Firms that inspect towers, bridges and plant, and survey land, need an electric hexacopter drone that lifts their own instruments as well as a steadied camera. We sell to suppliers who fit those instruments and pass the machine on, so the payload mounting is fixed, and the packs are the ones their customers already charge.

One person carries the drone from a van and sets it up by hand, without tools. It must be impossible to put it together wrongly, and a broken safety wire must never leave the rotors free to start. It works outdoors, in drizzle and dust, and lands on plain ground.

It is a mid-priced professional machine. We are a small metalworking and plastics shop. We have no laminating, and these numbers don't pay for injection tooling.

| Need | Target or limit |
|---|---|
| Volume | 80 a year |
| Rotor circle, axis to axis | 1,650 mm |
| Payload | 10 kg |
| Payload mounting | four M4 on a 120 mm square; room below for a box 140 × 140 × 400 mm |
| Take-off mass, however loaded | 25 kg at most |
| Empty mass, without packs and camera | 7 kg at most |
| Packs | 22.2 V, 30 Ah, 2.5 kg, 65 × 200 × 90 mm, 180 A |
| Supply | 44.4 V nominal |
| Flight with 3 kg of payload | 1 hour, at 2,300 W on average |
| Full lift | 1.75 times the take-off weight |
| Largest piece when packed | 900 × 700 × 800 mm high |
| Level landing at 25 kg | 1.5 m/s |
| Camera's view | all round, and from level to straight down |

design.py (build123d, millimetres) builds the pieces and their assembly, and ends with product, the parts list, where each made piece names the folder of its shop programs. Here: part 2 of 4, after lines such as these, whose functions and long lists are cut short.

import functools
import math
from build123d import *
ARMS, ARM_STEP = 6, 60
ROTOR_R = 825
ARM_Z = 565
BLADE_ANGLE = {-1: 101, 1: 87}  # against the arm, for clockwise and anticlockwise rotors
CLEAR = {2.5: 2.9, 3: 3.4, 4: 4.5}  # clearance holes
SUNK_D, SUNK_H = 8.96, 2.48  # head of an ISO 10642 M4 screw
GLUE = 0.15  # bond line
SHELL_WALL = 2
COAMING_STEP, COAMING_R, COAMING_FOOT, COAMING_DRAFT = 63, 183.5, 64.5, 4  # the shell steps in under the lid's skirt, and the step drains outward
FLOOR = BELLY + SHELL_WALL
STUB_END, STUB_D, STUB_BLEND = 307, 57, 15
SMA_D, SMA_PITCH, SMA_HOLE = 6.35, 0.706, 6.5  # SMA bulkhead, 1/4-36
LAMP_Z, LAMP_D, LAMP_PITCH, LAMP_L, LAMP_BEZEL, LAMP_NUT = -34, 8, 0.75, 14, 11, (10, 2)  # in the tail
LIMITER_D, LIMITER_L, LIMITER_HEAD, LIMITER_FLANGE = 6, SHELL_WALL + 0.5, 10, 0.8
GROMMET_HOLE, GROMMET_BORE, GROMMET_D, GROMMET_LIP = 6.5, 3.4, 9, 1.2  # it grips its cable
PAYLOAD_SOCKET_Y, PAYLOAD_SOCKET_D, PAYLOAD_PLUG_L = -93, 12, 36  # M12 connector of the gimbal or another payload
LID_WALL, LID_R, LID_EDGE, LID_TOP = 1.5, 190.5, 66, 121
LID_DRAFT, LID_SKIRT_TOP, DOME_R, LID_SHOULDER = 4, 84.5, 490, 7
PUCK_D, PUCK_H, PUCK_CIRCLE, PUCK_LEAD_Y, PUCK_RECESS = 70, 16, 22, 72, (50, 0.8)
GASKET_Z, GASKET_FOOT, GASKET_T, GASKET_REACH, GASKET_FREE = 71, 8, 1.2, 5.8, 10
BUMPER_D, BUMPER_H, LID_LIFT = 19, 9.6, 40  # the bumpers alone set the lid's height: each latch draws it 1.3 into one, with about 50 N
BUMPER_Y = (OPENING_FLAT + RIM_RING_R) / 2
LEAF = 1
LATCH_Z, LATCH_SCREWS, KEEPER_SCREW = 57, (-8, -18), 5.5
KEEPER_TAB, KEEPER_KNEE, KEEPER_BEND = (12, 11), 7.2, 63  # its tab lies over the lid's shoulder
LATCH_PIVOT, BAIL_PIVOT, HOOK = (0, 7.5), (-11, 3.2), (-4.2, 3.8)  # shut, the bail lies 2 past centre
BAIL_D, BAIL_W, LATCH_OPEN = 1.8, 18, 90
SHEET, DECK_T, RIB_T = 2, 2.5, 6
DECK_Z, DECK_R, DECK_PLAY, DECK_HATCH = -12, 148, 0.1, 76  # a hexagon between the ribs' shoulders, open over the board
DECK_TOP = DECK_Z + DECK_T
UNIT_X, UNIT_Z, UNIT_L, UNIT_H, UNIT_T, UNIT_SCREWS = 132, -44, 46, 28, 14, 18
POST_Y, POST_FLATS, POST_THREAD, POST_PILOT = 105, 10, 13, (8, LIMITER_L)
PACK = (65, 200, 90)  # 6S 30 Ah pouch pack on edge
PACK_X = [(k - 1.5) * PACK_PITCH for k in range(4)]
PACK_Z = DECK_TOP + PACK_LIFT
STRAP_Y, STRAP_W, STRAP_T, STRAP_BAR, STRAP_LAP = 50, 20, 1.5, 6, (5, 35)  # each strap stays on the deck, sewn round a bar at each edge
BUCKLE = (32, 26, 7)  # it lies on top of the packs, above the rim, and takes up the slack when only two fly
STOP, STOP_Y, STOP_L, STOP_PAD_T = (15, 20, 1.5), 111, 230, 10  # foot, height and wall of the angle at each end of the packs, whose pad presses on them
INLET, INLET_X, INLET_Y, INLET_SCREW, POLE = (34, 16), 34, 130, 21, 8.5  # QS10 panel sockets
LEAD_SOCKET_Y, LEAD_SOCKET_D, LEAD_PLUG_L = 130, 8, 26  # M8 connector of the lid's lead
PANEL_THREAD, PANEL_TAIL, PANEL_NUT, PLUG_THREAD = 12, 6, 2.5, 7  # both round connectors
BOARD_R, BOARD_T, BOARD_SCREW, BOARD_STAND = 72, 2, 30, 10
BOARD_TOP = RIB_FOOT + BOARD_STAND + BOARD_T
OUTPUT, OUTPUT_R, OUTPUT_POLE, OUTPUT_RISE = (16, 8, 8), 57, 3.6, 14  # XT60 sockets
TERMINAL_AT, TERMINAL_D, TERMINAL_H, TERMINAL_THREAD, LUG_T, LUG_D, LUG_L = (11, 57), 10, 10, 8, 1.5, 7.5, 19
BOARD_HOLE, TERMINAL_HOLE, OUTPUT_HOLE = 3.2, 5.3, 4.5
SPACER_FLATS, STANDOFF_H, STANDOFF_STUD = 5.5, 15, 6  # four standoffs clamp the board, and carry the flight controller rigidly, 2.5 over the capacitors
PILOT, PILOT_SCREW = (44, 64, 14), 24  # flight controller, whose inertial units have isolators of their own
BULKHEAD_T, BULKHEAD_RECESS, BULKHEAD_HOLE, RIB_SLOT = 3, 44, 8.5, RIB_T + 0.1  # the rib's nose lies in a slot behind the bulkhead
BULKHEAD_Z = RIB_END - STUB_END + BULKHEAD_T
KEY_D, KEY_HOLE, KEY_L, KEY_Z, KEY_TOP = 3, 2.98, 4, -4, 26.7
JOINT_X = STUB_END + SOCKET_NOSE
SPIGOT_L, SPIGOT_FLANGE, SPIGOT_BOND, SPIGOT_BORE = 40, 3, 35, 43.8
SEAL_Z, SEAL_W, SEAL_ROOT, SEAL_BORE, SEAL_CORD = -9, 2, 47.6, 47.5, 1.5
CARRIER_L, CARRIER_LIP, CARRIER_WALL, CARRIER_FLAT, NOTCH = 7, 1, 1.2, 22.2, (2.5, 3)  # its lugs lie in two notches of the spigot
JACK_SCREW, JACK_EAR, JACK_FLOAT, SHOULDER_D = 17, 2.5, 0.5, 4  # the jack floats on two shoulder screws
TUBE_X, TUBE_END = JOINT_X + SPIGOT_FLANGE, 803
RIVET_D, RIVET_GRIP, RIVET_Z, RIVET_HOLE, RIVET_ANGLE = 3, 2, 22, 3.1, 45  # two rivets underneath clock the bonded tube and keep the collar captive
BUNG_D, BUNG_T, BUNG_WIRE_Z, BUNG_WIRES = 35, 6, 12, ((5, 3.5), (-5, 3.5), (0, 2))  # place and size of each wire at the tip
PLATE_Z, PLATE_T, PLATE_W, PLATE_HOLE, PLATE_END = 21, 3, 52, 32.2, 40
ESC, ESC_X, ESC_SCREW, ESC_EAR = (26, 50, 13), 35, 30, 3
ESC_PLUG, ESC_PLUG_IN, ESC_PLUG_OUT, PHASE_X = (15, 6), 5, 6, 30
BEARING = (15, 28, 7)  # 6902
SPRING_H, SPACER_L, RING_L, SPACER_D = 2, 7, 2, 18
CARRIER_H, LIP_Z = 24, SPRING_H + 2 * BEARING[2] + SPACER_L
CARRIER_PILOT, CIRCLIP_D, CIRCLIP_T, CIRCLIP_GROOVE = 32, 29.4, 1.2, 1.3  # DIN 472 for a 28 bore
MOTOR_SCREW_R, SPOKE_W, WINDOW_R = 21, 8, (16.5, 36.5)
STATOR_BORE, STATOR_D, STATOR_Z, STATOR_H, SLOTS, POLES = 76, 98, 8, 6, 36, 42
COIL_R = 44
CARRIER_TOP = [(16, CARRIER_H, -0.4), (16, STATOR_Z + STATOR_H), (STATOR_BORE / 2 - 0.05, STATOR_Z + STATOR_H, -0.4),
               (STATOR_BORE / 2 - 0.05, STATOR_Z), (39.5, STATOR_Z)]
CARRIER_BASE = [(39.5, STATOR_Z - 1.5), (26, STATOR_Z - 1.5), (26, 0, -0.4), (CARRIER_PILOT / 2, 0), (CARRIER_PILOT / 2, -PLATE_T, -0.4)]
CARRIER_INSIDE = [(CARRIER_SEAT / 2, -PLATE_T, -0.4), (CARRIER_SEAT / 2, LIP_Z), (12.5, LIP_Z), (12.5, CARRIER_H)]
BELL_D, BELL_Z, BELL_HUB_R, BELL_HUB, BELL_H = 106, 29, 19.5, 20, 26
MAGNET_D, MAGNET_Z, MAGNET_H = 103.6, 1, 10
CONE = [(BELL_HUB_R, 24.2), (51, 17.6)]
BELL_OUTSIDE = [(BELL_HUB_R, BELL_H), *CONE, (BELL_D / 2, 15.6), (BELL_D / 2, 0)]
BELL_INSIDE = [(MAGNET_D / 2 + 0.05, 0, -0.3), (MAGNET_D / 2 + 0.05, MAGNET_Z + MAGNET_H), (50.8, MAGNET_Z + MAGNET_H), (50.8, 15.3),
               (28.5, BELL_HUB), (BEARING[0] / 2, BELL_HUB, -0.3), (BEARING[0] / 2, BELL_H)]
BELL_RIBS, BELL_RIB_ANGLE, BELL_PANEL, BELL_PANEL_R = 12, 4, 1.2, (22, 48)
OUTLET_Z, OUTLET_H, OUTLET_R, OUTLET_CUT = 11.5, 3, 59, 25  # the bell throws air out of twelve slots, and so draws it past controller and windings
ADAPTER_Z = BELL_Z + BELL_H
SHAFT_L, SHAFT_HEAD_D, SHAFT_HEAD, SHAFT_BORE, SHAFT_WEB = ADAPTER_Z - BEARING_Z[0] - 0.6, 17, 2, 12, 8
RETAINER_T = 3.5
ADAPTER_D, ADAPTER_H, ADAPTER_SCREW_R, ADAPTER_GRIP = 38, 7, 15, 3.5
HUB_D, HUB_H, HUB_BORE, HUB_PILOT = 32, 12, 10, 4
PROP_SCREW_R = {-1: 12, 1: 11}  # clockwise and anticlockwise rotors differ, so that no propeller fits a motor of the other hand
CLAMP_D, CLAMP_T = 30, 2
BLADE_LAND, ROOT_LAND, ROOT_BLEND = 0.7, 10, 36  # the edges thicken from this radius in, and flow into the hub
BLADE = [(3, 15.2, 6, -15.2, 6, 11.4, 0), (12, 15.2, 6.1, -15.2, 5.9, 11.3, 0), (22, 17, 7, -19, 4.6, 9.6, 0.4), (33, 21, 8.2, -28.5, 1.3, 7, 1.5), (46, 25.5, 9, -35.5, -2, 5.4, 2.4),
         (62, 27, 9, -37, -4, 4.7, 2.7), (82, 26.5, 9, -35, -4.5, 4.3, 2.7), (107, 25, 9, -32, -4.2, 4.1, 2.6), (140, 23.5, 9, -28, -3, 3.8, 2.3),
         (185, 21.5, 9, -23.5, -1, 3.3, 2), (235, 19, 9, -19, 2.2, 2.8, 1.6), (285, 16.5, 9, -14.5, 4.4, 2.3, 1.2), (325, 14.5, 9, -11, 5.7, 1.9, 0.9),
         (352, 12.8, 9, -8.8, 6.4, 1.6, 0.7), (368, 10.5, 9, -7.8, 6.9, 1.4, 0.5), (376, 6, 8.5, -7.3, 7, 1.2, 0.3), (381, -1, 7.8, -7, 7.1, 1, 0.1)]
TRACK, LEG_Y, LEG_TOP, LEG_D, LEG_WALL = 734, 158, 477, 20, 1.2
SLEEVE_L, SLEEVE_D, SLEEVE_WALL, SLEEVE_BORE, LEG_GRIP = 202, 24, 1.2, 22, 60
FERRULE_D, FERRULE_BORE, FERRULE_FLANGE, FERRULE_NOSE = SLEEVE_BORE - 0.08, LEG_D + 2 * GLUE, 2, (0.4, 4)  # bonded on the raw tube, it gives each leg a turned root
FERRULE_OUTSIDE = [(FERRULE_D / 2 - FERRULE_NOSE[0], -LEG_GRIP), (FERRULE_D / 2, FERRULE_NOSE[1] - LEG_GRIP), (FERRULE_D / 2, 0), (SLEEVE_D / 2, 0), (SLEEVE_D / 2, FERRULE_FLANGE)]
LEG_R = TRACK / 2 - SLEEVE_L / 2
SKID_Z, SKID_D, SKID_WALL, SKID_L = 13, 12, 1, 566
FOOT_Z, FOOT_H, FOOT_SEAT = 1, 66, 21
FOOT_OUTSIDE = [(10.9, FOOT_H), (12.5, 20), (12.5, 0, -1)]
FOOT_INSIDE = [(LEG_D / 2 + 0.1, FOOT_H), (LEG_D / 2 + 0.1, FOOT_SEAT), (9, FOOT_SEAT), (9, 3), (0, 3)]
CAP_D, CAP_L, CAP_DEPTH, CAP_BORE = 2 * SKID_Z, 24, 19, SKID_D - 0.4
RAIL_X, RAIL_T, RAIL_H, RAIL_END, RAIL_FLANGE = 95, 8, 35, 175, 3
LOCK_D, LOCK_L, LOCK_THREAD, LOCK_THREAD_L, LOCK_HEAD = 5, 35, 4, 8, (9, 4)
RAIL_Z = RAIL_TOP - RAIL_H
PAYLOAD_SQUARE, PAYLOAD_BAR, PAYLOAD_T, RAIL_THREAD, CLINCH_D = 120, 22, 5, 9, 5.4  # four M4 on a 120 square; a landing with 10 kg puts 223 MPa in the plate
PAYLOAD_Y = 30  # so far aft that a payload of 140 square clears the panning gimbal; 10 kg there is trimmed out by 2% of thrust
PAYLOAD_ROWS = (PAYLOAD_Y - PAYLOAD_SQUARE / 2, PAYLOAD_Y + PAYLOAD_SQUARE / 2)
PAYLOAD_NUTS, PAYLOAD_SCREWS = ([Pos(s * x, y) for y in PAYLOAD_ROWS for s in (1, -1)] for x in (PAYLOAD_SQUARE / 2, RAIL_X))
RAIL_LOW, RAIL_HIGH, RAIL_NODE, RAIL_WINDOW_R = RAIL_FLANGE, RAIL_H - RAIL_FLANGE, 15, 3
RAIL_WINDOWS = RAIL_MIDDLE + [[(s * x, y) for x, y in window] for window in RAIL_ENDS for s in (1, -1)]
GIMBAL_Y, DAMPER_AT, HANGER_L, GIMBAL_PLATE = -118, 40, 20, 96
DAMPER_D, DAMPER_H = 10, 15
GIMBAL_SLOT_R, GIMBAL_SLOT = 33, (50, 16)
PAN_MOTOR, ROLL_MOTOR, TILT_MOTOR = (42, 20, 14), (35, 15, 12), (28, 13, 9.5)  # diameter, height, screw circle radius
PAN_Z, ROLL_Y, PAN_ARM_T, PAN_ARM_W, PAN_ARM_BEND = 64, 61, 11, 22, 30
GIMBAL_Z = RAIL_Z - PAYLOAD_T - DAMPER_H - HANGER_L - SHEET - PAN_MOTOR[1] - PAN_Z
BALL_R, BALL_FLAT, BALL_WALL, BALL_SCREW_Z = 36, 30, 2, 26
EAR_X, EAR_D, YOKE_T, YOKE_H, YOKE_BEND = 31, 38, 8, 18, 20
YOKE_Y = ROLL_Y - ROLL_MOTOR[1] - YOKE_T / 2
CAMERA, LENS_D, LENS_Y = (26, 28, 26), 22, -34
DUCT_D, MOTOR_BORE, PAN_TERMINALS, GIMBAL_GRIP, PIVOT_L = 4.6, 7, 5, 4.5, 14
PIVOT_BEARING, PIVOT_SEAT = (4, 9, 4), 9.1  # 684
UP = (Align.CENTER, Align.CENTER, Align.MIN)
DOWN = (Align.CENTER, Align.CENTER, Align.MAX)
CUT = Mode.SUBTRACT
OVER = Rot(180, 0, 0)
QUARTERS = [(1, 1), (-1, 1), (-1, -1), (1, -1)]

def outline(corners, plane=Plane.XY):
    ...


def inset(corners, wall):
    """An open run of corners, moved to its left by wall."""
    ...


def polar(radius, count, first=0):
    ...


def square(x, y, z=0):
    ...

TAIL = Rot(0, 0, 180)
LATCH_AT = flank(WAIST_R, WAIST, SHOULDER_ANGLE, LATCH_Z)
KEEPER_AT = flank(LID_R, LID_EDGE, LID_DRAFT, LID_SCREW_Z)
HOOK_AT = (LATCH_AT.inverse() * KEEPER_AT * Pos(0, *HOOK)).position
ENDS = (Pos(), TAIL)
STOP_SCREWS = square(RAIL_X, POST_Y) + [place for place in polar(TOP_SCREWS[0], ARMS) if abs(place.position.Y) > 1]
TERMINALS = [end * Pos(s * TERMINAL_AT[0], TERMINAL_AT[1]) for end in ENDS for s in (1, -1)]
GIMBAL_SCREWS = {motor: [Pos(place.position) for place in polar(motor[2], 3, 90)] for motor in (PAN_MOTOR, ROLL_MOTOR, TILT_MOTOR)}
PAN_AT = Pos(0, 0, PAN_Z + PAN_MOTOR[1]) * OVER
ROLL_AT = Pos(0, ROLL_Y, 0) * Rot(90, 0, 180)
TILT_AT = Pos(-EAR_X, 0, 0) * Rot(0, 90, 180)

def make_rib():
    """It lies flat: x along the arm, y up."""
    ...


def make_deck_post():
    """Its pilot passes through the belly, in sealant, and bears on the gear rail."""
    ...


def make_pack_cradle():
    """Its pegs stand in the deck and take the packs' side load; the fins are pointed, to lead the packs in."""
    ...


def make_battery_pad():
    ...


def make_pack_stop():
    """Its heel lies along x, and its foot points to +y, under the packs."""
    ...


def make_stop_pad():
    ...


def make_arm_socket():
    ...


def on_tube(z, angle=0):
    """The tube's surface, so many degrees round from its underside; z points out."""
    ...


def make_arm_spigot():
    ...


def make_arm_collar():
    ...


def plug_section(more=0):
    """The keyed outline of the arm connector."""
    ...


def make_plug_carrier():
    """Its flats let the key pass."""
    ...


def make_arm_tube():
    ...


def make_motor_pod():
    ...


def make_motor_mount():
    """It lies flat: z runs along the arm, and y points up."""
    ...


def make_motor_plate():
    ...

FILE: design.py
# Motor and propeller

def sector(radii, apex, angle, corner):
    """What lies between two radii in a wedge of that angle, which opens toward +x from apex."""
    reach = 2 * radii[1]
    spread = reach * math.tan(math.radians(angle / 2))
    with BuildSketch() as panel:
        Circle(radii[1])
        Circle(radii[0], mode=CUT)
        Polygon((apex, 0), (apex + reach, -spread), (apex + reach, spread), align=None, mode=Mode.INTERSECT)
        fillet([v for v in panel.vertices() if abs(v.Y) > 0.1], corner)
    return panel.sketch


def carrier_window():
    return sector(WINDOW_R, SPOKE_W / math.sqrt(2), 90, 3.5)


def make_stator_carrier():
    with BuildPart() as carrier:
        revolve(outline(CARRIER_TOP + CARRIER_BASE + CARRIER_INSIDE, Plane.XZ), Axis.Z)
        with Locations((0, 0, -CIRCLIP_T)):
            Cylinder(CIRCLIP_D / 2, CIRCLIP_GROOVE, align=UP, mode=CUT)
        window = extrude(carrier_window(), CARRIER_H, mode=Mode.PRIVATE)
        with PolarLocations(0, 4):
            add(window, mode=CUT)
        with Locations(*polar(MOTOR_SCREW_R, 4, 45)):
            Cylinder(2, CARRIER_H, align=UP, mode=CUT)
    return carrier.part


def ring(bore, outside, length):
    with BuildPart() as part:
        with BuildSketch():
            Circle(outside / 2)
            Circle(bore / 2, mode=CUT)
        extrude(amount=length)
    return part.part


INNER_SPACER = (BEARING[0] + 0.1, SPACER_D, SPACER_L)  # bore, outside, length
THRUST_RING = (BEARING[0] + 0.1, SPACER_D, RING_L)


def make_inner_spacer():
    return ring(*INNER_SPACER)


def make_thrust_ring():
    return ring(*THRUST_RING)


SHAFT_OUTSIDE = [(BEARING[0] / 2, 0, -0.4), (BEARING[0] / 2, SHAFT_L - BELL_H + BELL_HUB), (BEARING[0] / 2 + 0.015, SHAFT_L - BELL_H + BELL_HUB + 0.5),
                 (BEARING[0] / 2 + 0.015, SHAFT_L), (SHAFT_HEAD_D / 2, SHAFT_L), (SHAFT_HEAD_D / 2, SHAFT_L + SHAFT_HEAD, -0.3)]


def make_motor_shaft():
    with BuildPart() as shaft:
        revolve(outline([*SHAFT_OUTSIDE, (SHAFT_BORE / 2, SHAFT_L + SHAFT_HEAD), (SHAFT_BORE / 2, SHAFT_WEB), (2, SHAFT_WEB), (2, 0)], Plane.XZ), Axis.Z)
    return shaft.part


def make_shaft_retainer():
    with BuildPart() as retainer:
        Cylinder(SPACER_D / 2, RETAINER_T, align=DOWN)
        CounterSinkHole(CLEAR[4] / 2, SUNK_D / 2, counter_sink_angle=90)
    return retainer.part


def cone_height(r):
    (r0, z0), (r1, z1) = CONE
    return z0 + (z1 - z0) * (r - r0) / (r1 - r0)


def bell_panel():
    return sector(BELL_PANEL_R, 0, 360 / BELL_RIBS - BELL_RIB_ANGLE, 2)


def make_motor_bell():
    with BuildPart() as panel:
        extrude(bell_panel(), BELL_H)
        revolve(outline([(0, 0), (BELL_D, 0), (BELL_D / 2, cone_height(BELL_D / 2) - BELL_PANEL), (0, cone_height(0) - BELL_PANEL)], Plane.YZ), Axis.Z, mode=CUT)
        fillet(panel.faces().filter_by(GeomType.CONE)[0].edges(), 0.7)
    with BuildPart() as bell:
        revolve(outline(BELL_OUTSIDE + BELL_INSIDE, Plane.XZ), Axis.Z)
        with PolarLocations(0, BELL_RIBS, 180 / BELL_RIBS):
            add(panel.part, mode=CUT)
        with Locations(*[Pos(0, 0, OUTLET_Z) * place for place in polar(OUTLET_R, BELL_RIBS, 180 / BELL_RIBS)]):
            Cylinder(OUTLET_CUT / 2, OUTLET_H, align=UP, mode=CUT)
        with Locations(*polar(ADAPTER_SCREW_R, 4, 45)):
            Cylinder(1.5, BELL_H, align=UP, mode=CUT)
    return bell.part


ADAPTER_OUTSIDE = [(HUB_BORE / 2 - 0.05, ADAPTER_H + HUB_PILOT, -0.5), (HUB_BORE / 2 - 0.05, ADAPTER_H), (ADAPTER_D / 2, ADAPTER_H, -0.4), (ADAPTER_D / 2, 0, -0.3)]
ADAPTER_INSIDE = [(SHAFT_HEAD_D / 2 + 0.03, 0, -0.3), (SHAFT_HEAD_D / 2 + 0.03, SHAFT_HEAD + 0.5), (3, SHAFT_HEAD + 0.5), (3, ADAPTER_H + HUB_PILOT)]


def make_prop_adapter(hand):
    with BuildPart() as adapter:
        revolve(outline(ADAPTER_OUTSIDE + ADAPTER_INSIDE, Plane.XZ), Axis.Z)
        with Locations(*polar(PROP_SCREW_R[hand], 4)):
            Cylinder(1.5, ADAPTER_H, align=UP, mode=CUT)
        with Locations(*[Pos(0, 0, ADAPTER_H) * place for place in polar(ADAPTER_SCREW_R, 4, 45)]):
            CounterBoreHole(CLEAR[3] / 2, 3, ADAPTER_H - ADAPTER_GRIP)
    return adapter.part


def make_prop_clamp(hand):
    with BuildPart() as clamp:
        with BuildSketch():
            Circle(CLAMP_D / 2)
            Circle(HUB_BORE / 2, mode=CUT)
            with Locations(*polar(PROP_SCREW_R[hand], 4)):
                Circle(CLEAR[3] / 2, mode=CUT)
        extrude(amount=CLAMP_T)
    return clamp.part


def aerofoil(row, side):
    """Points from leading to trailing edge on the upper (1) or lower (-1) face."""
    radius, nose_y, nose_z, tail_y, tail_z, thickness, camber = row
    land, points = BLADE_LAND + (ROOT_LAND - BLADE_LAND) * math.cos(math.pi / 2 * min(radius / ROOT_BLEND, 1)) ** 2, []
    for s in (0, 0.02, 0.07, 0.16, 0.3, 0.46, 0.64, 0.82, 1):
        half = land / 2 + (thickness - land) * 1.3 * math.sqrt(s) * (1 - s)
        points.append((nose_y + (tail_y - nose_y) * s, nose_z + (tail_z - nose_z) * s + 4 * camber * s * (1 - s) + side * half))
    return points


def through(points):
    """A spline through points at even parameters, so that all sections of a loft share their knots."""
    return Edge.make_spline([Vector(*p) for p in points], parameters=list(range(len(points))))


@functools.cache
def make_ccw_propeller(screw_r=PROP_SCREW_R[1]):
    with BuildPart() as blade:
        for row in BLADE:
            upper, lower = aerofoil(row, 1), aerofoil(row, -1)
            with BuildSketch(Plane.YZ.offset(row[0])):
                with BuildLine():
                    add(through(upper))
                    Line(upper[-1], lower[-1])
                    add(through(lower[::-1]))
                    Line(lower[0], upper[0])
                make_face()
        loft()
    with BuildPart() as prop:
        revolve(outline([(0, 0), (HUB_D / 2, 0, 1), (HUB_D / 2, HUB_H, 1), (0, HUB_H)], Plane.YZ), Axis.Z)
        with PolarLocations(0, 2):
            add(blade.part)
        Hole(HUB_BORE / 2)
        with Locations(*polar(screw_r, 4)):
            Hole(CLEAR[3] / 2)
    return prop.part


def make_cw_propeller():
    with BuildPart() as prop:
        add(make_ccw_propeller(PROP_SCREW_R[-1]))
        mirror(about=Plane.XZ, mode=Mode.REPLACE)
    return prop.part


# Landing gear

RAIL_LOCKS = [Pos(s * RAIL_END, LEG_TOP - RAIL_Z, RAIL_T / 2) * Rot(0, 90 * s, 0) for s in (1, -1)]
LOCK_STEPS = [(LOCK_D, LOCK_L + 1), (LOCK_THREAD, LOCK_L + LOCK_THREAD_L + 1.5), (3.3, LOCK_L + LOCK_THREAD_L + 4)]  # reamed, tapped and drilled
LOCK_X = RAIL_X - SLEEVE_L / 2
SLEEVE_MOUTHS = [Pos(s * SLEEVE_L / 2, 0) * Rot(0, 90 * s, 0) for s in (1, -1)]
SLEEVE_LOCKS = [Pos(s * RAIL_X, SLEEVE_D / 2) * Rot(-90, 0, 0) for s in (1, -1)]


def make_gear_rail():
    """It lies flat: x along the rail, y from its lower edge up."""
    with BuildPart() as rail:
        with BuildSketch():
            with Locations((0, RAIL_H / 2)):
                RectangleRounded(2 * RAIL_END, RAIL_H, 9)
            with Locations(*[(s * LEG_Y, LEG_TOP - RAIL_Z) for s in (1, -1)]):
                Circle(SLEEVE_D / 2 + GLUE, mode=CUT)
        extrude(amount=RAIL_T)
        for window in RAIL_WINDOWS:
            extrude(outline([(*corner, RAIL_WINDOW_R) for corner in window]), RAIL_T, both=True, mode=CUT)
        for places, d, depth in (((-POST_Y, POST_Y), CLEAR[4], RAIL_H), (PAYLOAD_ROWS, 4, RAIL_THREAD), (PAYLOAD_ROWS, 3.3, RAIL_THREAD + 3)):
            with Locations(*[Pos(x, 0, RAIL_T / 2) * Rot(90, 0, 0) for x in places]):
                Cylinder(d / 2, depth, align=DOWN, mode=CUT)
        with Locations(*RAIL_LOCKS):
            for d, depth in LOCK_STEPS:
                Cylinder(d / 2, depth, align=DOWN, mode=CUT)
    return rail.part


def make_leg_sleeve():
    with BuildPart() as sleeve:
        with BuildSketch(Plane.YZ):
            Circle(SLEEVE_D / 2)
            Circle(SLEEVE_D / 2 - SLEEVE_WALL, mode=CUT)
        extrude(amount=SLEEVE_L / 2, both=True)
        with Locations(*SLEEVE_MOUTHS):
            CounterSinkHole(SLEEVE_BORE / 2, SLEEVE_BORE / 2 + 0.5, LEG_GRIP + 2, 90)
        with Locations(*SLEEVE_LOCKS):
            Cylinder(LOCK_D / 2, SLEEVE_D, align=DOWN, mode=CUT)
    return sleeve.part


LEG_STRAIGHT = LEG_TOP - LEG_R - FOOT_Z - FOOT_SEAT


def make_leg():
    """Its origin is the mouth of the sleeve."""
    with BuildPart() as leg:
        with BuildLine(Plane.XZ):
            root = Line((-LEG_GRIP, 0), (0, 0))
            JernArc(root @ 1, root % 1, LEG_R, -90)
            Line((LEG_R, -LEG_R), (LEG_R, -LEG_R - LEG_STRAIGHT))
        with BuildSketch(Plane.YZ.offset(-LEG_GRIP)):
            Circle(LEG_D / 2)
            Circle(LEG_D / 2 - LEG_WALL, mode=CUT)
        sweep()
        with Locations((LOCK_X, 0)):
            Cylinder(LOCK_D / 2, 2 * LEG_D, rotation=(90, 0, 0), mode=CUT)
    return leg.part


def make_leg_ferrule():
    """Its flange stops on the sleeve's mouth, at z = 0."""
    with BuildPart() as ferrule:
        revolve(outline([*FERRULE_OUTSIDE, (FERRULE_BORE / 2, FERRULE_FLANGE, -0.3), (FERRULE_BORE / 2, -LEG_GRIP)], Plane.XZ), Axis.Z)
        with Locations((0, 0, LOCK_X)):
            Cylinder(LOCK_D / 2, 2 * LEG_D, rotation=(0, 90, 0), mode=CUT)
    return ferrule.part


def make_foot():
    with BuildPart() as foot:
        revolve(outline([*FOOT_OUTSIDE, (0, 0), *FOOT_INSIDE[::-1]], Plane.XZ), Axis.Z)
        with Locations((0, 0, SKID_Z - FOOT_Z)):
            Cylinder(SKID_D / 2 + 0.1, 2 * LEG_D, rotation=(90, 0, 0), mode=CUT)
    return foot.part


def make_skid():
    return ring(SKID_D - 2 * SKID_WALL, SKID_D, SKID_L)


def make_skid_cap():
    with BuildPart() as cap:
        revolve(outline([(0, CAP_L), (CAP_D / 2, CAP_L, 3), (CAP_D / 2, 0, 2), (CAP_BORE / 2, 0, -0.8), (CAP_BORE / 2, CAP_DEPTH), (0, CAP_DEPTH)], Plane.XZ), Axis.Z)
    return cap.part


# Payload mount and gimbal

def make_payload_plate():
    (front, back), tongue = PAYLOAD_ROWS, GIMBAL_Y - DAMPER_AT - 8
    with BuildPart() as plate:
        with BuildSketch():
            with Locations((0, front), (0, back)):
                RectangleRounded(2 * RAIL_X + 12, PAYLOAD_BAR, 5)
            with Locations((0, (back + tongue) / 2)):
                RectangleRounded(GIMBAL_PLATE, back - tongue, 8)
            with Locations((0, PAYLOAD_Y)):
                RectangleRounded(GIMBAL_PLATE - 20, PAYLOAD_SQUARE - PAYLOAD_BAR, 8, mode=CUT)
            with Locations((0, GIMBAL_Y + 2)):
                RectangleRounded(GIMBAL_PLATE - 20, 2 * DAMPER_AT - 10, 12, mode=CUT)
            with Locations((0, front - PAYLOAD_BAR / 2)):
                RectangleRounded(GIMBAL_PLATE - 28, front - PAYLOAD_BAR / 2 - GIMBAL_Y - DAMPER_AT - 4, 8, align=(Align.CENTER, Align.MAX), mode=CUT)
            for places, d in ((PAYLOAD_SCREWS, CLEAR[4]), (PAYLOAD_NUTS, CLINCH_D), ([Pos(0, GIMBAL_Y) * p for p in square(DAMPER_AT, DAMPER_AT)], CLEAR[3])):
                with Locations(*places):
                    Circle(d / 2, mode=CUT)
        extrude(amount=PAYLOAD_T)
    return plate.part


def make_gimbal_plate():
    with BuildPart() as plate:
        with BuildSketch():
            RectangleRounded(GIMBAL_PLATE, GIMBAL_PLATE, 8)
            with Locations(*polar(GIMBAL_SLOT_R, 4)):
                SlotOverall(*GIMBAL_SLOT, rotation=90, mode=CUT)
            with Locations(*square(DAMPER_AT, DAMPER_AT)):
                Circle(CLEAR[3] / 2, mode=CUT)
            with Locations(*polar(PAN_MOTOR[2], 3, -90)):
                Circle(CLEAR[2.5] / 2, mode=CUT)
            Circle(6, mode=CUT)
        extrude(amount=SHEET)
    return plate.part


PAN_ARM_PATH = [(0, 0, PAN_Z), (0, 0, PAN_Z - PAN_ARM_T / 2), (0, ROLL_Y + PAN_ARM_T / 2, PAN_Z - PAN_ARM_T / 2), (0, ROLL_Y + PAN_ARM_T / 2, 0), (0, ROLL_Y, 0)]
YOKE_PATH = [(0, YOKE_Y + YOKE_T / 2, 0), (0, YOKE_Y, 0), (-EAR_X - YOKE_T / 2, YOKE_Y, 0), (-EAR_X - YOKE_T / 2, 0, 0), (-EAR_X, 0, 0)]


def duct(path, bend):
    """A cable way along the three middle corners of a path, with a mouth at each end."""
    with BuildPart() as way:
        with BuildLine() as line:
            FilletPolyline(*path[1:4], radius=bend)
        with BuildSketch(Plane(path[1], z_dir=Vector(path[2]) - Vector(path[1]))):
            Circle(DUCT_D / 2)
        sweep()
        for mouth, inner in ((path[0], path[1]), (path[4], path[3])):
            with Locations(Plane(mouth, z_dir=Vector(inner) - Vector(mouth))):
                Cylinder(MOTOR_BORE / 2 + 2, (Vector(inner) - Vector(mouth)).length + DUCT_D / 2 + 0.3, align=UP)
    return way.part


def motor_screws(at, motor, end):
    """Where the heads bear of the screws that go through a printed link into a gimbal motor's case (0) or output (1)."""
    face = at * Pos(0, 0, end * motor[1])
    return [face * place * (Pos() if end else OVER) * Pos(0, 0, GIMBAL_GRIP) for place in GIMBAL_SCREWS[motor]]


def make_pan_arm():
    top, back, half = PAN_Z - PAN_ARM_T / 2, ROLL_Y + PAN_ARM_T / 2, PAN_ARM_T / 2
    with BuildPart() as arm:
        extrude(outline([(0, top + half), (back + half, top + half, PAN_ARM_BEND + half), (back + half, 0), (back - half, 0),
                         (back - half, top - half, PAN_ARM_BEND - half), (0, top - half)], Plane.YZ), PAN_ARM_W / 2, both=True)
        fillet([e for e in arm.edges() if abs((e @ 0.5).X) > 1 and (e @ 0.5).Y > 1 and (e @ 0.5).Z > 1], 3)
        with Locations((0, 0, top)):
            Cylinder(PAN_MOTOR[0] / 2, PAN_ARM_T)
        with Locations((0, back, 0)):
            Cylinder(ROLL_MOTOR[0] / 2, PAN_ARM_T, rotation=(90, 0, 0))
        add(duct(PAN_ARM_PATH, PAN_ARM_BEND), mode=CUT)
        with Locations(*motor_screws(PAN_AT, PAN_MOTOR, 1), *motor_screws(ROLL_AT, ROLL_MOTOR, 0)):
            Cylinder(2.6, PAN_ARM_T - GIMBAL_GRIP, align=UP, mode=CUT)
            Cylinder(CLEAR[2.5] / 2, GIMBAL_GRIP, align=DOWN, mode=CUT)
    return arm.part

def make_roll_yoke():
    half, side = YOKE_T / 2, EAR_X + YOKE_T / 2
    with BuildPart() as ear:
        revolve(outline([(EAR_X, 0), (EAR_X, EAR_D / 2), (EAR_X + YOKE_T, EAR_D / 2, 5), (EAR_X + YOKE_T, 0)]), Axis.X)
    with BuildPart() as yoke:
        extrude(outline([(side + half, 0), (side + half, YOKE_Y + half, YOKE_BEND + half), (-side - half, YOKE_Y + half, YOKE_BEND + half), (-side - half, 0),
                         (half - side, 0), (half - side, YOKE_Y - half, YOKE_BEND - half), (side - half, YOKE_Y - half, YOKE_BEND - half), (side - half, 0)]), YOKE_H / 2, both=True)
        fillet([e for e in yoke.edges() if abs((e @ 0.5).Z) > 1 and (e @ 0.5).Y > 1], 2)
        with PolarLocations(0, 2):
            add(ear.part)
        with Locations((0, YOKE_Y, 0)):
            Cylinder(ROLL_MOTOR[0] / 2, YOKE_T, rotation=(90, 0, 0))
        add(duct(YOKE_PATH, YOKE_BEND), mode=CUT)
        with Locations(*motor_screws(ROLL_AT, ROLL_MOTOR, 1), *motor_screws(TILT_AT, TILT_MOTOR, 0)):
            Cylinder(2.6, YOKE_T - GIMBAL_GRIP + 2, align=UP, mode=CUT)
            Cylinder(CLEAR[2.5] / 2, GIMBAL_GRIP, align=DOWN, mode=CUT)
        with Locations((side, 0, 0)):
            Cylinder(PIVOT_BEARING[0] / 2 + 0.05, YOKE_T, rotation=(0, 90, 0), mode=CUT)
    return yoke.part


def half_ball(side):
    """The shell on one side of x = 0, with the camera's cradle, two screw bosses and half of the lens opening."""
    plane = Plane.YZ if side > 0 else Plane.YZ.rotated((0, 0, 180))
    solids = []
    for wall in (0, BALL_WALL / 2, BALL_WALL):
        with BuildPart() as solid:
            with BuildSketch(Plane.XZ):
                Circle(BALL_R - wall)
                with Locations((side * (BALL_FLAT - wall) / 2, 0)):
                    Rectangle(BALL_FLAT - wall, BALL_R, align=(Align.CENTER, Align.MIN), mode=Mode.INTERSECT)
            revolve(axis=Axis.X)
        solids.append(solid.part)
    with BuildPart() as inside:
        with BuildSketch(plane.offset(4)):
            Rectangle(CAMERA[1] + 3.4, CAMERA[2] + 3.4)
            Rectangle(CAMERA[1] - 2, CAMERA[2] - 2, mode=CUT)
        extrude(amount=BALL_R)
        Box(CAMERA[0] + 0.4, CAMERA[1] + 0.4, CAMERA[2] + 0.4, mode=CUT)
        with BuildSketch(plane):
            with Locations((0, BALL_SCREW_Z), (0, -BALL_SCREW_Z)):
                Circle(3.6)
        extrude(amount=BALL_R)
        add(solids[1], mode=Mode.INTERSECT)
    with BuildPart() as half:
        add(solids[0])
        add(solids[2], mode=CUT)
        add(inside.part)
        with BuildSketch(Plane.XZ):
            Circle(LENS_D / 2 + 0.2)
        extrude(amount=BALL_R, mode=CUT)
    return half.part


TILT_FLOOR = EAR_X - TILT_MOTOR[1]
BALL_SCREWS = [Pos(3, 0, s * BALL_SCREW_Z) * Rot(0, 90, 0) for s in (1, -1)]


def make_drive_half():
    with BuildPart() as half:
        add(half_ball(-1))
        with Locations(Plane.YZ.offset(-BALL_FLAT)):
            Cylinder(TILT_MOTOR[0] / 2 + 1 + BALL_WALL, BALL_FLAT - TILT_FLOOR + BALL_WALL, align=UP)
            Cylinder(TILT_MOTOR[0] / 2 + 1, BALL_FLAT - TILT_FLOOR, align=UP, mode=CUT)
            Cylinder(MOTOR_BORE / 2, BALL_FLAT, align=UP, mode=CUT)
        with Locations(*[TILT_AT * Pos(0, 0, TILT_MOTOR[1]) * place for place in GIMBAL_SCREWS[TILT_MOTOR]]):
            Cylinder(CLEAR[2.5] / 2, BALL_WALL, align=UP, mode=CUT)
        with Locations(*BALL_SCREWS):
            Cylinder(0.85, 12, align=DOWN, mode=CUT)
            Cylinder(2.3, 4.2, align=DOWN, mode=CUT)
    return half.part


def make_pivot_half():
    with BuildPart() as half:
        add(half_ball(1))
        with Locations(Plane.YZ.offset(BALL_FLAT)):
            Cylinder(7, PIVOT_BEARING[2] + 2, align=DOWN)
            Cylinder(PIVOT_SEAT / 2, PIVOT_BEARING[2], align=DOWN, mode=CUT)
            Cylinder(3.5, PIVOT_BEARING[2] + 2, align=DOWN, mode=CUT)
        with Locations(*BALL_SCREWS):
            Cylinder(2.1, 4, align=DOWN)
            Cylinder(2.4, BALL_R, align=UP, mode=CUT)
            Cylinder(1.2, 4, align=DOWN, mode=CUT)
    return half.part


# Bought parts

def make_screw(kind, d, length):
    head, height, key = {"cap": {2.5: (4.5, 2.5, 2), 3: (5.5, 3, 2.5), 4: (7, 4, 3)},
                         "button": {2.2: (4.2, 1.8, 1.3), 2.5: (4.7, 1.4, 1.5), 3: (5.7, 1.65, 2), 4: (7.6, 2.2, 2.5), 5: (9.5, 2.75, 3)}, "sunk": {4: (SUNK_D, 0, 2.5)}}[kind][d]
    top = {"cap": [(d / 2, 0), (head / 2, 0), (head / 2, height, -d / 12)],
           "button": [(d / 2, 0), (head / 2, 0), (head / 2, height * 0.15), (head * 0.45, height * 0.42), (head * 0.24, height)],
           "sunk": [(d / 2, -SUNK_H), (head / 2, 0)]}[kind]
    with BuildPart() as screw:
        revolve(outline([(0, -length), (d / 2, -length, -d * 0.12), *top, (0, height)], Plane.XZ), Axis.Z)
        with BuildSketch(Plane.XY.offset(height)):
            RegularPolygon(key / 2, 6, major_radius=False)
        extrude(amount=-d * 0.4, mode=CUT)
    return screw.part


def make_hexagon(flats, height, bore=3):
    """A nut, or a spacer that is tapped through."""
    with BuildPart() as nut:
        with BuildSketch():
            RegularPolygon(flats / 2, 6, major_radius=False)
            Circle(bore / 2, mode=CUT)
        extrude(amount=height)
    return nut.part


def make_standoff():
    with BuildPart() as standoff:
        with BuildSketch():
            RegularPolygon(SPACER_FLATS / 2, 6, major_radius=False)
        extrude(amount=STANDOFF_H)
        Cylinder(1.5, STANDOFF_STUD, align=DOWN)
        with Locations((0, 0, STANDOFF_H)):
            Cylinder(1.5, STANDOFF_STUD, align=DOWN, mode=CUT)
    return standoff.part


def turned(corners):
    with BuildPart() as part:
        revolve(outline(corners, Plane.XZ), Axis.Z)
    return part.part


def make_dowel(d, length):
    return turned([(0, 0), (d / 2, 0, -d / 10), (d / 2, length, -d / 10), (0, length)])


def make_rivet():
    head = lambda z, up: [(RIVET_D / 2, z), (2.6, z), (2.6, z + 0.3 * up), (1.8, z + 1.8 * up, 1.5), (0, z + 1.8 * up)]
    return turned(head(0, 1)[::-1] + head(-RIVET_GRIP, -1))


def make_circlip():
    with BuildPart() as clip:
        add(ring(BEARING[1] - 4.4, CIRCLIP_D, CIRCLIP_T))
        Box(CIRCLIP_D, 7, CIRCLIP_T, align=(Align.MIN, Align.CENTER, Align.MIN), mode=CUT)
    return clip.part


def make_cord_ring(radius, cord):
    with BuildPart() as part:
        Torus(radius, cord / 2)
    return part.part


def make_lid_gasket():
    """Its lip is drawn as the skirt bends it."""
    top, bottom = GASKET_FOOT / 2, -GASKET_FOOT / 2
    section = [(0, bottom), (GASKET_T, bottom), (GASKET_T, top - 2, 0.4), (GASKET_REACH - GASKET_T, 0, 3), (GASKET_REACH - GASKET_T, bottom), (GASKET_REACH, bottom, 0.5),
               (GASKET_REACH, 0.6, 3 + GASKET_T), (GASKET_T, top), (0, top)]
    lean = math.tan(math.radians(COAMING_DRAFT))
    return turned([(COAMING_R + u - (GASKET_Z + v - COAMING_FOOT) * lean, v, *r) for u, v, *r in section])


def make_limiter():
    """z = 0 is the face on which the screw's head bears."""
    top = LIMITER_FLANGE + LIMITER_L
    return turned([(CLEAR[3] / 2, 0), (LIMITER_HEAD / 2, 0), (LIMITER_HEAD / 2, LIMITER_FLANGE), (LIMITER_D / 2, LIMITER_FLANGE), (LIMITER_D / 2, top, -0.3), (CLEAR[3] / 2, top)])


def make_lamp():
    """z = 0 is the back of its bezel, outside the shell."""
    return turned([(0, -LAMP_L), (LAMP_D / 2, -LAMP_L, -0.5), (LAMP_D / 2, 0), (LAMP_BEZEL / 2, 0), (LAMP_BEZEL / 2, 1.5, -0.6), (3, 1.5), (3, 4, 2.4), (0, 4)])


def make_grommet(panel):
    lip, hole, bore = GROMMET_D / 2, GROMMET_HOLE / 2, GROMMET_BORE / 2
    return turned([(bore, GROMMET_LIP), (lip, GROMMET_LIP, 0.8), (lip, 0), (hole, 0), (hole, -panel), (lip, -panel), (lip, -panel - GROMMET_LIP, -0.8), (bore, -panel - GROMMET_LIP)])


def make_damper():
    r = DAMPER_D / 2
    return turned([(0, -6), (1.5, -6), (1.5, 0), (r, 0), (r, 2), (r - 1.2, DAMPER_H / 2, 10), (r, DAMPER_H - 2), (r, DAMPER_H), (1.5, DAMPER_H), (1.5, DAMPER_H - 5), (0, DAMPER_H - 5)])


def make_stator():
    with BuildPart() as tooth:
        with BuildSketch():
            with Locations((COIL_R, 0)):
                Rectangle(9, 3)
            with Locations((STATOR_D / 2 - 0.65, 0)):
                Rectangle(1.1, 6.4)
        extrude(amount=STATOR_H)
        with BuildSketch(Plane.YZ.offset(COIL_R - 3)):
            with Locations((0, STATOR_H / 2)):
                RectangleRounded(6.4, STATOR_H + 5, 2.5)
        extrude(amount=6.3)
    with BuildPart() as stator:
        add(ring(STATOR_BORE, STATOR_BORE + 4.6, STATOR_H))
        with PolarLocations(0, SLOTS):
            add(tooth.part)
    return stator.part


def make_magnet_ring():
    with BuildPart() as rotor:
        add(ring(MAGNET_D - 2, MAGNET_D, MAGNET_H))
        with Locations(*[Pos(0, 0, MAGNET_H / 2) * place for place in polar(STATOR_D / 2 + 1.2, POLES)]):
            Box(1.6, 6, MAGNET_H - 2)
    return rotor.part


ESC_PORTS = [Pos(PHASE_X - ESC_X, s * ESC[1] / 2, BUNG_WIRE_Z - PLATE_Z) * Rot(-90 * s, 0, 0) for s in (-1, 1)]  # supply and phases


def make_speed_controller():
    with BuildPart() as esc:
        with BuildSketch():
            RectangleRounded(*ESC[:2], 3)
        extrude(amount=-ESC[2])
        with BuildSketch():
            SlotCenterToCenter(2 * ESC_SCREW, 10, rotation=90)
            with Locations((0, ESC_SCREW), (0, -ESC_SCREW)):
                Circle(CLEAR[3] / 2, mode=CUT)
        extrude(amount=-ESC_EAR)
        with Locations((0, 0, -ESC[2])):
            with GridLocations(4.4, 0, 6, 1):
                Box(1.2, ESC[1] - 6, 5, align=DOWN)
        with Locations(*ESC_PORTS):
            Box(ESC_PLUG[0] - 3, ESC_PLUG[1] - 3, ESC_PLUG_IN, align=DOWN, mode=CUT)
    return esc.part


ARM_POLE = 7
ARM_POLES = [(ARM_POLE, -2), (-ARM_POLE, -2), (-ARM_POLE, 4.5)]  # plus, minus and the signal pair, across the arm connector
JACK_SPAN, PLUG_SPAN, JACK_NOSE, CUP_L = (-BULKHEAD_T, 8), (-CARRIER_LIP, 16.5), 8.5, 4  # along the arm, from the bulkhead and from the spigot's nose


def make_arm_connector(span, male):
    with BuildPart() as part:
        extrude(outline(plug_section(), Plane.XY.offset(span[0])), span[1] - span[0], dir=(0, 0, 1))
        if male:
            extrude(outline(plug_section(-1.45), Plane.XY.offset(span[0])), JACK_NOSE + 0.5, dir=(0, 0, 1), mode=CUT)
        else:
            extrude(outline(plug_section(-1.5), Plane.XY.offset(span[1])), JACK_NOSE, dir=(0, 0, 1))
            chamfer(part.edges().group_by(Axis.Z)[-1], 0.9)
            with BuildSketch():
                SlotCenterToCenter(2 * JACK_SCREW, 9)
                with Locations(*polar(JACK_SCREW, 2)):
                    Circle(SHOULDER_D / 2 + JACK_FLOAT, mode=CUT)
            extrude(amount=JACK_EAR)
        with Locations(*[(x, y, span[1] + CUP_L / 2 if male else span[0] - CUP_L / 2) for x, y in ARM_POLES]):
            Cylinder(2.2, CUP_L)
    return part.part


def make_shoulder_screw():
    top = JACK_EAR + 0.1
    with BuildPart() as screw:
        add(turned([(0, -4), (1.5, -4, -0.4), (1.5, 0), (SHOULDER_D / 2, 0), (SHOULDER_D / 2, top), (3.5, top), (3.5, top + 2.5, -0.3), (0, top + 2.5)]))
        with BuildSketch(Plane.XY.offset(top + 2.5)):
            RegularPolygon(1, 6, major_radius=False)
        extrude(amount=-1.5, mode=CUT)
    return screw.part


def make_lock_screw():
    (head, height), shoulder, tip = LOCK_HEAD, (LOCK_D - 0.03) / 2, -LOCK_L - LOCK_THREAD_L
    with BuildPart() as screw:
        add(turned([(0, tip), (LOCK_THREAD / 2, tip, -0.5), (LOCK_THREAD / 2, -LOCK_L), (shoulder, -LOCK_L, -0.3), (shoulder, 0), (head / 2, 0), (head / 2, height, -0.4), (0, height)]))
        with BuildSketch(Plane.XY.offset(height)):
            RegularPolygon(1.5, 6, major_radius=False)
        extrude(amount=-2.5, mode=CUT)
    return screw.part


def make_battery():
    with BuildPart() as pack:
        Box(*PACK, align=UP)
        fillet(pack.edges(), 5)
    return pack.part


def make_strap():
    """Two lengths of webbing, each with a loop round its bar, meet in a cam buckle."""
    top, side, edge = PACK_Z + PACK[2], PACK_X[-1] + PACK[0] / 2 + 0.3, DECK_R - DECK_PLAY + STRAP_T
    slot = edge - STRAP_BAR - 2 * STRAP_T
    lap = [(slot + 2 * STRAP_T + 0.05 + (side - slot) * (z - DECK_TOP) / (top - DECK_TOP), z) for z in STRAP_LAP]
    run = [(0, top), (side, top, 5), (slot, DECK_TOP), (slot, DECK_Z - STRAP_T, 1.6), (edge, DECK_Z - STRAP_T, 1.6), (edge, DECK_TOP + 2), *lap]
    with BuildPart() as strap:
        extrude(outline(run + inset(run, STRAP_T)[::-1], Plane.XZ), STRAP_W / 2, both=True)
        mirror(about=Plane.YZ)
        with BuildSketch(Plane.XY.offset(top)):
            with Locations((PACK_X[2], 0)):
                RectangleRounded(*BUCKLE[:2], 3)
        extrude(amount=BUCKLE[2])
        with Locations((PACK_X[2] + BUCKLE[0] / 4, 0, top + BUCKLE[2])):
            Box(BUCKLE[0] / 2, STRAP_W, BUCKLE[2] / 2, align=DOWN, mode=CUT)
    return strap.part


INLET_DEPTH, INLET_RISE, PLUG_RISE = 9, 12, 20


def make_battery_inlet():
    with BuildPart() as inlet:
        with BuildSketch():
            RectangleRounded(2 * INLET_SCREW + 8, INLET[1], 4)
            with GridLocations(2 * INLET_SCREW, 0, 2, 1):
                Circle(1.5, mode=CUT)
        extrude(amount=-4)
        with BuildSketch(Plane.XY.offset(-INLET_DEPTH)):
            RectangleRounded(*INLET, 1.5)
        extrude(amount=INLET_DEPTH + INLET_RISE)
        with Locations((0, 0, INLET_RISE)):
            Box(INLET[0] - 3, INLET[1] - 3, INLET_RISE, align=DOWN, mode=CUT)
        with Locations((POLE, 0, -INLET_DEPTH), (-POLE, 0, -INLET_DEPTH)):
            Cylinder(4, 3, align=DOWN)
    return inlet.part


def make_plug(section, rise, reach):
    """z = 0 is the mouth of its socket."""
    with BuildPart() as plug:
        with BuildSketch():
            RectangleRounded(*section, 1.5)
        extrude(amount=rise)
        Box(section[0] - 2.96, section[1] - 2.96, reach - 0.5, align=DOWN)
    return plug.part


def make_output_socket():
    with BuildPart() as socket:
        with BuildSketch():
            RectangleRounded(*OUTPUT[:2], 1.5)
        extrude(amount=OUTPUT[2])
        with Locations((0, 0, OUTPUT[2])):
            Box(OUTPUT[0] - 3, OUTPUT[1] - 3, OUTPUT[2] - 1, align=DOWN, mode=CUT)
        with GridLocations(2 * OUTPUT_POLE, 0, 2, 1):
            Cylinder(OUTPUT_HOLE / 2 - 0.1, 3, align=DOWN)
    return socket.part


def make_terminal():
    pin, floor = TERMINAL_HOLE / 2 - 0.1, TERMINAL_H - TERMINAL_THREAD
    return turned([(0, -3), (pin, -3, -0.4), (pin, 0), (TERMINAL_D / 2, 0), (TERMINAL_D / 2, TERMINAL_H), (2.5, TERMINAL_H), (2.5, floor), (0, floor)])


def make_lug():
    """Its barrel points to +x, and hangs below the palm."""
    with BuildPart() as lug:
        with BuildSketch():
            Circle(TERMINAL_D / 2)
            Rectangle(TERMINAL_D, LUG_D - 2, align=(Align.MIN, Align.CENTER))
            Circle(TERMINAL_HOLE / 2, mode=CUT)
        extrude(amount=LUG_T)
        with BuildSketch(Plane.YZ.offset(LUG_L)):
            with Locations((0, LUG_T - LUG_D / 2 - 0.1)):
                Circle(LUG_D / 2)
        extrude(amount=-12)
    return lug.part


def make_rib_unit():
    """A cased module that is screwed to the side of a rib."""
    with BuildPart() as unit:
        Box(UNIT_L, UNIT_H, UNIT_T, align=UP)
        fillet(unit.edges().filter_by(Axis.Z), 2)
        with GridLocations(2 * UNIT_SCREWS, 0, 2, 1):
            Cylinder(1.5, 6, align=UP, mode=CUT)
        with Locations((0, 0, UNIT_T)):
            with GridLocations(0, 4, 1, 6):
                Box(UNIT_L - 8, 2, 1.5, align=DOWN, mode=CUT)
    return unit.part


def make_flight_controller():
    with BuildPart() as unit:
        Box(*PILOT, align=UP)
        fillet(unit.edges().filter_by(Axis.Z), 4)
        chamfer(unit.edges().group_by(Axis.Z)[-1], 1)
        with GridLocations(0, 2 * PILOT_SCREW, 1, 2):
            Cylinder(1.5, 6, align=UP, mode=CUT)
    return unit.part


PUCK_OUTLET, PUCK_OUTLET_Z = 56, 7


def make_receiver_puck():
    with BuildPart() as puck:
        revolve(outline([(0, 0), (PUCK_D / 2, 0, 2), (PUCK_D / 2, PUCK_H, 5), (0, PUCK_H)], Plane.XZ), Axis.Z)
        with Locations((0, 0, PUCK_H)):
            Cone(PUCK_RECESS[0] / 2 - PUCK_RECESS[1], PUCK_RECESS[0] / 2, PUCK_RECESS[1], align=DOWN, mode=CUT)
        with BuildSketch(Plane.XZ):
            with Locations((0, PUCK_OUTLET_Z)):
                Circle(4)
        extrude(amount=-PUCK_OUTLET)
        with Locations(*polar(PUCK_CIRCLE, 3, 30)):
            Cylinder(1.5, 6, align=UP, mode=CUT)
    return puck.part


SMA_OUT, SMA_TAIL, SMA_SOCKET, SMA_NUT = 9, 7, 10, (8, 1.6)
MAST_D, MAST_H, ROD_D, ROD_L = 25, 70, 6.5, 100


def make_bulkhead_jack():
    """z = 0 is the face of its flange, inside the shell."""
    return turned([(0, SHELL_WALL + SMA_OUT), (SMA_D / 2, SHELL_WALL + SMA_OUT), (SMA_D / 2, 0), (4.2, 0), (4.2, -2), (2, -2), (2, -SMA_TAIL), (0, -SMA_TAIL)])


def make_heading_antenna():
    """Its foot covers the jack's nut."""
    return turned([(0, SMA_SOCKET), (SMA_D / 2, SMA_SOCKET), (SMA_D / 2, 2), (5.5, 2), (5.5, 0), (MAST_D / 2, 0, -1), (MAST_D / 2, MAST_H, 4), (0, MAST_H)])


def make_rod_antenna():
    return turned([(0, SMA_SOCKET), (SMA_D / 2, SMA_SOCKET), (SMA_D / 2, 2), (4.2, 2), (4.2, 12), (ROD_D / 2 - 0.5, 15), (ROD_D / 2, ROD_L - 30), (ROD_D / 2 - 0.8, ROD_L, 2), (0, ROD_L)])


def make_panel_socket(d):
    """z = 0 is the face of its flange, behind the panel."""
    r = d / 2
    return turned([(0, PANEL_THREAD), (r, PANEL_THREAD), (r, 0), (r + 1.5, 0), (r + 1.5, -2), (r - 1, -2), (r - 1, -PANEL_TAIL), (0, -PANEL_TAIL)])


def make_cable_plug(d, length):
    r = d / 2
    return turned([(0, PLUG_THREAD), (r, PLUG_THREAD), (r, 0), (r + 1, 0), (r + 1, 9), (r, 10), (r, length - 8), (2.5, length), (0, length)])


def make_bumper():
    """Its crown is drawn as the lid's slope flattens it."""
    radius = (BUMPER_D ** 2 / 4 + BUMPER_H ** 2) / (2 * BUMPER_H)
    with BuildPart() as bumper:
        with Locations((0, 0, BUMPER_H - radius)):
            Sphere(radius)
        split(bisect_by=Plane.XY)
        split(bisect_by=Plane(Pos(0, 0, BUMPER_H - radius) * Rot(math.degrees(math.asin(BUMPER_Y / DOME_R)), 0, 0)).offset(radius - 0.6), keep=Keep.BOTTOM)
    return bumper.part


SWITCH_D, SWITCH_PITCH, SWITCH_BUSH, SWITCH_BODY, SWITCH_TAG = 7, 0.75, 6, 12, 5


def make_arming_switch():
    """z = 0 is its shoulder, inside the shell."""
    with BuildPart() as switch:
        revolve(outline([(0, -SWITCH_BODY), (5, -SWITCH_BODY), (5, 0), (SWITCH_D / 2, 0), (SWITCH_D / 2, SWITCH_BUSH), (2, SWITCH_BUSH),
                         (2, SWITCH_BUSH + 4, 0.8), (0, SWITCH_BUSH + 4)], Plane.XZ), Axis.Z)
        with Locations((1.2, 0, -SWITCH_BODY), (-1.2, 0, -SWITCH_BODY)):
            Box(0.6, 2, SWITCH_TAG, align=DOWN)
    return switch.part


def make_latch_base():
    with BuildPart() as base:
        with Locations((0, -10)):
            Box(12, 26, LEAF, align=UP)
        with Locations(*[(0, u) for u in LATCH_SCREWS]):
            Hole(CLEAR[3] / 2)
        for x in (-6, 6 - LEAF):
            extrude(outline([(-4, 0), (3, 0), (2.3, LATCH_PIVOT[1] + 2.3, 2.2), (-2.3, LATCH_PIVOT[1] + 2.3, 2.2)], Plane.YZ.offset(x)), LEAF, dir=(1, 0, 0))
        with Locations((0, *LATCH_PIVOT)):
            Cylinder(1, BAIL_W - 3, rotation=(0, 90, 0))
    return base.part


def make_latch_lever():
    side = [(2.4, 5, 2), (2.4, 11.5, 2), (-14, 11.5, 20), (-27, 6.5), (-27, 5.5), (-21, 1.3, 3), (-7, 1.3, 3)]
    with BuildPart() as lever:
        extrude(outline(side, Plane.YZ), BAIL_W / 2 - 1.5, both=True)
        extrude(outline([(4, 0), (4, 12), (-1.5, 12), (-1.5, 10.5), (-14, 10.5, 19), (-27, 5.5), (-27, 0)], Plane.YZ), 6.2, both=True, mode=CUT)
        with BuildSketch():
            with Locations((0, sum(LATCH_SCREWS) / 2)):
                SlotCenterToCenter(LATCH_SCREWS[0] - LATCH_SCREWS[1], 6.2, rotation=90)
        extrude(amount=12, mode=CUT)
        for at, d in ((LATCH_PIVOT, 2.1), (BAIL_PIVOT, BAIL_D + 0.1)):
            with Locations((0, *at)):
                Cylinder(d / 2, BAIL_W, rotation=(0, 90, 0), mode=CUT)
    return lever.part


def make_latch_bail():
    eye, hook, half = BAIL_PIVOT, (HOOK_AT.Y, HOOK_AT.Z), BAIL_W / 2
    with BuildPart() as bail:
        with BuildLine():
            FilletPolyline((5.5, *eye), (half, *eye), (half, *hook), (-half, *hook), (-half, *eye), (-5.5, *eye), radius=1.3)
        with BuildSketch(Plane.YZ.offset(5.5)):
            with Locations(eye):
                Circle(BAIL_D / 2)
        sweep()
    return bail.part


def make_latch_keeper():
    u, w, r = *HOOK, BAIL_D / 2
    with BuildPart() as keeper:
        with BuildSketch():
            with Locations((0, -1.5)):
                RectangleRounded(BAIL_W, 11, 2)
            with GridLocations(2 * KEEPER_SCREW, 0, 2, 1):
                Circle(CLEAR[2.5] / 2, mode=CUT)
        extrude(amount=LEAF)
        extrude(outline([(u - r - 1.4, LEAF), (u - r - 1.4, w + r + 1.3, 1.5), (u, w + r + 1.3), (u, w + r + 0.3), (u - r, w + r + 0.3, 0.5), (u - r, w - r),
                         (2, w - r), (3.5, LEAF)], Plane.YZ), 2.4, both=True)
        tab = [(2, 0), (KEEPER_KNEE, 0, LID_SHOULDER), tuple(Vector(KEEPER_KNEE, 0) + Vector(KEEPER_TAB[1], 0).rotate(Axis.Z, -KEEPER_BEND))[:2]]
        extrude(outline(tab + inset(tab, LEAF)[::-1], Plane.YZ), KEEPER_TAB[0] / 2, both=True)
    return keeper.part


def make_gimbal_motor(motor, output):
    """A slip ring, with its terminals at both ends, fills the pan motor's hollow shaft."""
    d, height, _ = motor
    bore = 0 if motor is PAN_MOTOR else MOTOR_BORE / 2
    split_at, neck = height / 2 + 0.5, MOTOR_BORE / 2 + 1.5
    if output:
        section = [(bore, 2), (neck, 2), (neck, split_at + 0.4), (d / 2, split_at + 0.4), (d / 2, height, -0.6), (MOTOR_BORE / 2, height),
                   (MOTOR_BORE / 2, height - PAN_TERMINALS), (bore, height - PAN_TERMINALS)]
    else:
        section = [(bore, 0), (d / 2, 0, -0.6), (d / 2, split_at), (neck + 0.03, split_at), (neck + 0.03, 1.95), (bore, 1.95)]
    with BuildPart() as part:
        revolve(outline(section, Plane.XZ), Axis.Z)
        with Locations(*[Pos(0, 0, output * height) * place for place in GIMBAL_SCREWS[motor]]):
            Cylinder(1.25, 10, mode=CUT)
    return part.part


def make_camera():
    with BuildPart() as camera:
        Box(*CAMERA)
        with BuildSketch(Plane.XZ):
            Circle(LENS_D / 2)
        extrude(amount=-LENS_Y)
        with Locations(Plane.XZ.offset(-LENS_Y)):
            Cone(LENS_D / 2 - 4, LENS_D / 2 - 2, 2, align=DOWN, mode=CUT)
    return camera.part


if __name__ == "__main__":
    air = Pos(0, 0, ARM_Z)
    arms = [air * Rot(0, 0, ARM_STEP * k) for k in range(ARMS)]
    hands = [-1, 1] * (ARMS // 2)
    along = lambda x: [arm * Plane.YZ.offset(x).location for arm in arms]
    keyed = lambda x: [place * Rot(0, 0, 90 + 90 * hand) for place, hand in zip(along(x), hands)]
    pods = lambda z=0: [arm * Pos(ROTOR_R, 0, z) for arm in arms]
    rotors = lambda z: [pod * Rot(0, 0, BLADE_ANGLE[hand]) for pod, hand in zip(pods(z), hands)]
    each = lambda places, pattern: [place * step for place in places for step in pattern]
    behind = lambda place, wall, across: place * Pos(0, 0, -wall - (abs(place.position.X) + across / 2) ** 2 / (2 * LID_R)) * OVER
    hub_z = ADAPTER_Z + ADAPTER_H
    bulkhead_x, nose_x = STUB_END + BULKHEAD_Z, JOINT_X - SPIGOT_L
    rib_sides = [arm * Pos(UNIT_X, RIB_T / 2, UNIT_Z) * Rot(-90, 0, 0) for arm in arms]
    inlets = [air * place for place in square(INLET_X, INLET_Y, DECK_Z)]
    board_posts = lambda z: [air * place for place in square(BOARD_SCREW, BOARD_SCREW, z)]
    legs = [Pos(0, b * LEG_Y) * (Pos() if a > 0 else TAIL) for a, b in QUARTERS]
    latches, keepers = ([air * end * place for end in ENDS] for place in (LATCH_AT, KEEPER_AT))
    lead_socket, payload_socket, plug_from = air * Pos(0, LEAD_SOCKET_Y, DECK_Z), air * Pos(0, PAYLOAD_SOCKET_Y, FLOOR) * OVER, PANEL_THREAD - PLUG_THREAD + 1
    outputs = [arm * Pos(OUTPUT_R, 0, BOARD_TOP) * Rot(0, 0, 90) for arm in arms]
    outer_poles = [end * Pos(s * (INLET_X + POLE), INLET_Y) for end in ENDS for s in (1, -1)]
    lugs = [air * Pos(0, 0, BOARD_TOP + TERMINAL_H) * Plane(at.position, x_dir=pole.position - at.position, z_dir=(0, 0, 1)).location for at, pole in zip(TERMINALS, outer_poles)]
    stops = [air * end * Pos(0, -STOP_Y, DECK_TOP) for end in ENDS]
    on_deck = lambda place: air * Pos(0, 0, DECK_TOP + STOP[2] * any((place.position - other.position).length < 1 for other in STOP_SCREWS)) * place
    rivets = each(along(TUBE_X), [on_tube(RIVET_Z, s * RIVET_ANGLE) for s in (1, -1)])
    esc_ports = [[place * Pos(ESC_X, 0) * port for place in pods(PLATE_Z)] for port in ESC_PORTS]
    gimbal = Pos(0, GIMBAL_Y, GIMBAL_Z)
    hangers = lambda z: [Pos(0, GIMBAL_Y) * place for place in square(DAMPER_AT, DAMPER_AT, z)]
    mount_z = RAIL_Z - PAYLOAD_T
    hung_z = mount_z - DAMPER_H - HANGER_L

    socket, spigot, collar, plug_carrier, tube, pod = make_arm_socket(), make_arm_spigot(), make_arm_collar(), make_plug_carrier(), make_arm_tube(), make_motor_pod()
    mount, motor_plate, stator_carrier, bell, shaft, retainer = make_motor_mount(), make_motor_plate(), make_stator_carrier(), make_motor_bell(), make_motor_shaft(), make_shaft_retainer()
    inner_spacer, thrust_ring, circlip = make_inner_spacer(), make_thrust_ring(), make_circlip()
    adapter, clamp = ({hand: make(hand) for hand in (-1, 1)} for make in (make_prop_adapter, make_prop_clamp))
    ccw_propeller, cw_propeller = make_ccw_propeller(), make_cw_propeller()
    rib, post, cradle, battery_pad, pack_stop, stop_pad = make_rib(), make_deck_post(), make_pack_cradle(), make_battery_pad(), make_pack_stop(), make_stop_pad()
    rail, sleeve, leg, foot, skid, cap = make_gear_rail(), make_leg_sleeve(), make_leg(), make_foot(), make_skid(), make_skid_cap()
    stator, magnet_ring, esc, unit, damper = make_stator(), make_magnet_ring(), make_speed_controller(), make_rib_unit(), make_damper()
    jack, plug, key, seal = make_arm_connector(JACK_SPAN, False), make_arm_connector(PLUG_SPAN, True), make_dowel(KEY_D, KEY_L), make_cord_ring((SEAL_BORE + SEAL_CORD) / 2, SEAL_CORD)
    outer_ring, inner_ring = ring(19.7, *BEARING[1:]), ring(BEARING[0], 19.2, BEARING[2])
    battery, strap, inlet, battery_plug = make_battery(), make_strap(), make_battery_inlet(), make_plug(INLET, PLUG_RISE, INLET_RISE)
    output_socket, output_plug, terminal, lug = make_output_socket(), make_plug(OUTPUT[:2], OUTPUT_RISE, OUTPUT[2] - 1), make_terminal(), make_lug()
    esc_plug, rivet, shoulder_screw = make_plug(ESC_PLUG, ESC_PLUG_OUT, ESC_PLUG_IN), make_rivet(), make_shoulder_screw()
    bulkhead, mast, rod = make_bulkhead_jack(), make_heading_antenna(), make_rod_antenna()
    button = {size: make_screw("button", *size) for size in ((2.2, 9.5), (2.5, 5), (2.5, 6), (3, 6), (3, 8), (3, 10), (3, 12), (4, 10), (4, 12), (5, 8))}
    cap_screw = {size: make_screw("cap", *size) for size in ((2.5, 8), (3, 8), (3, 12), (3, 20), (4, 12), (4, 45))}
    sunk_screw, lid_nut, sma_nut = make_screw("sunk", 4, 10), make_hexagon(5, 2, 2.5), make_hexagon(*SMA_NUT, SMA_D)
    latch_base, latch_lever, latch_bail, latch_keeper, bumper = make_latch_base(), make_latch_lever(), make_latch_bail(), make_latch_keeper(), make_bumper()
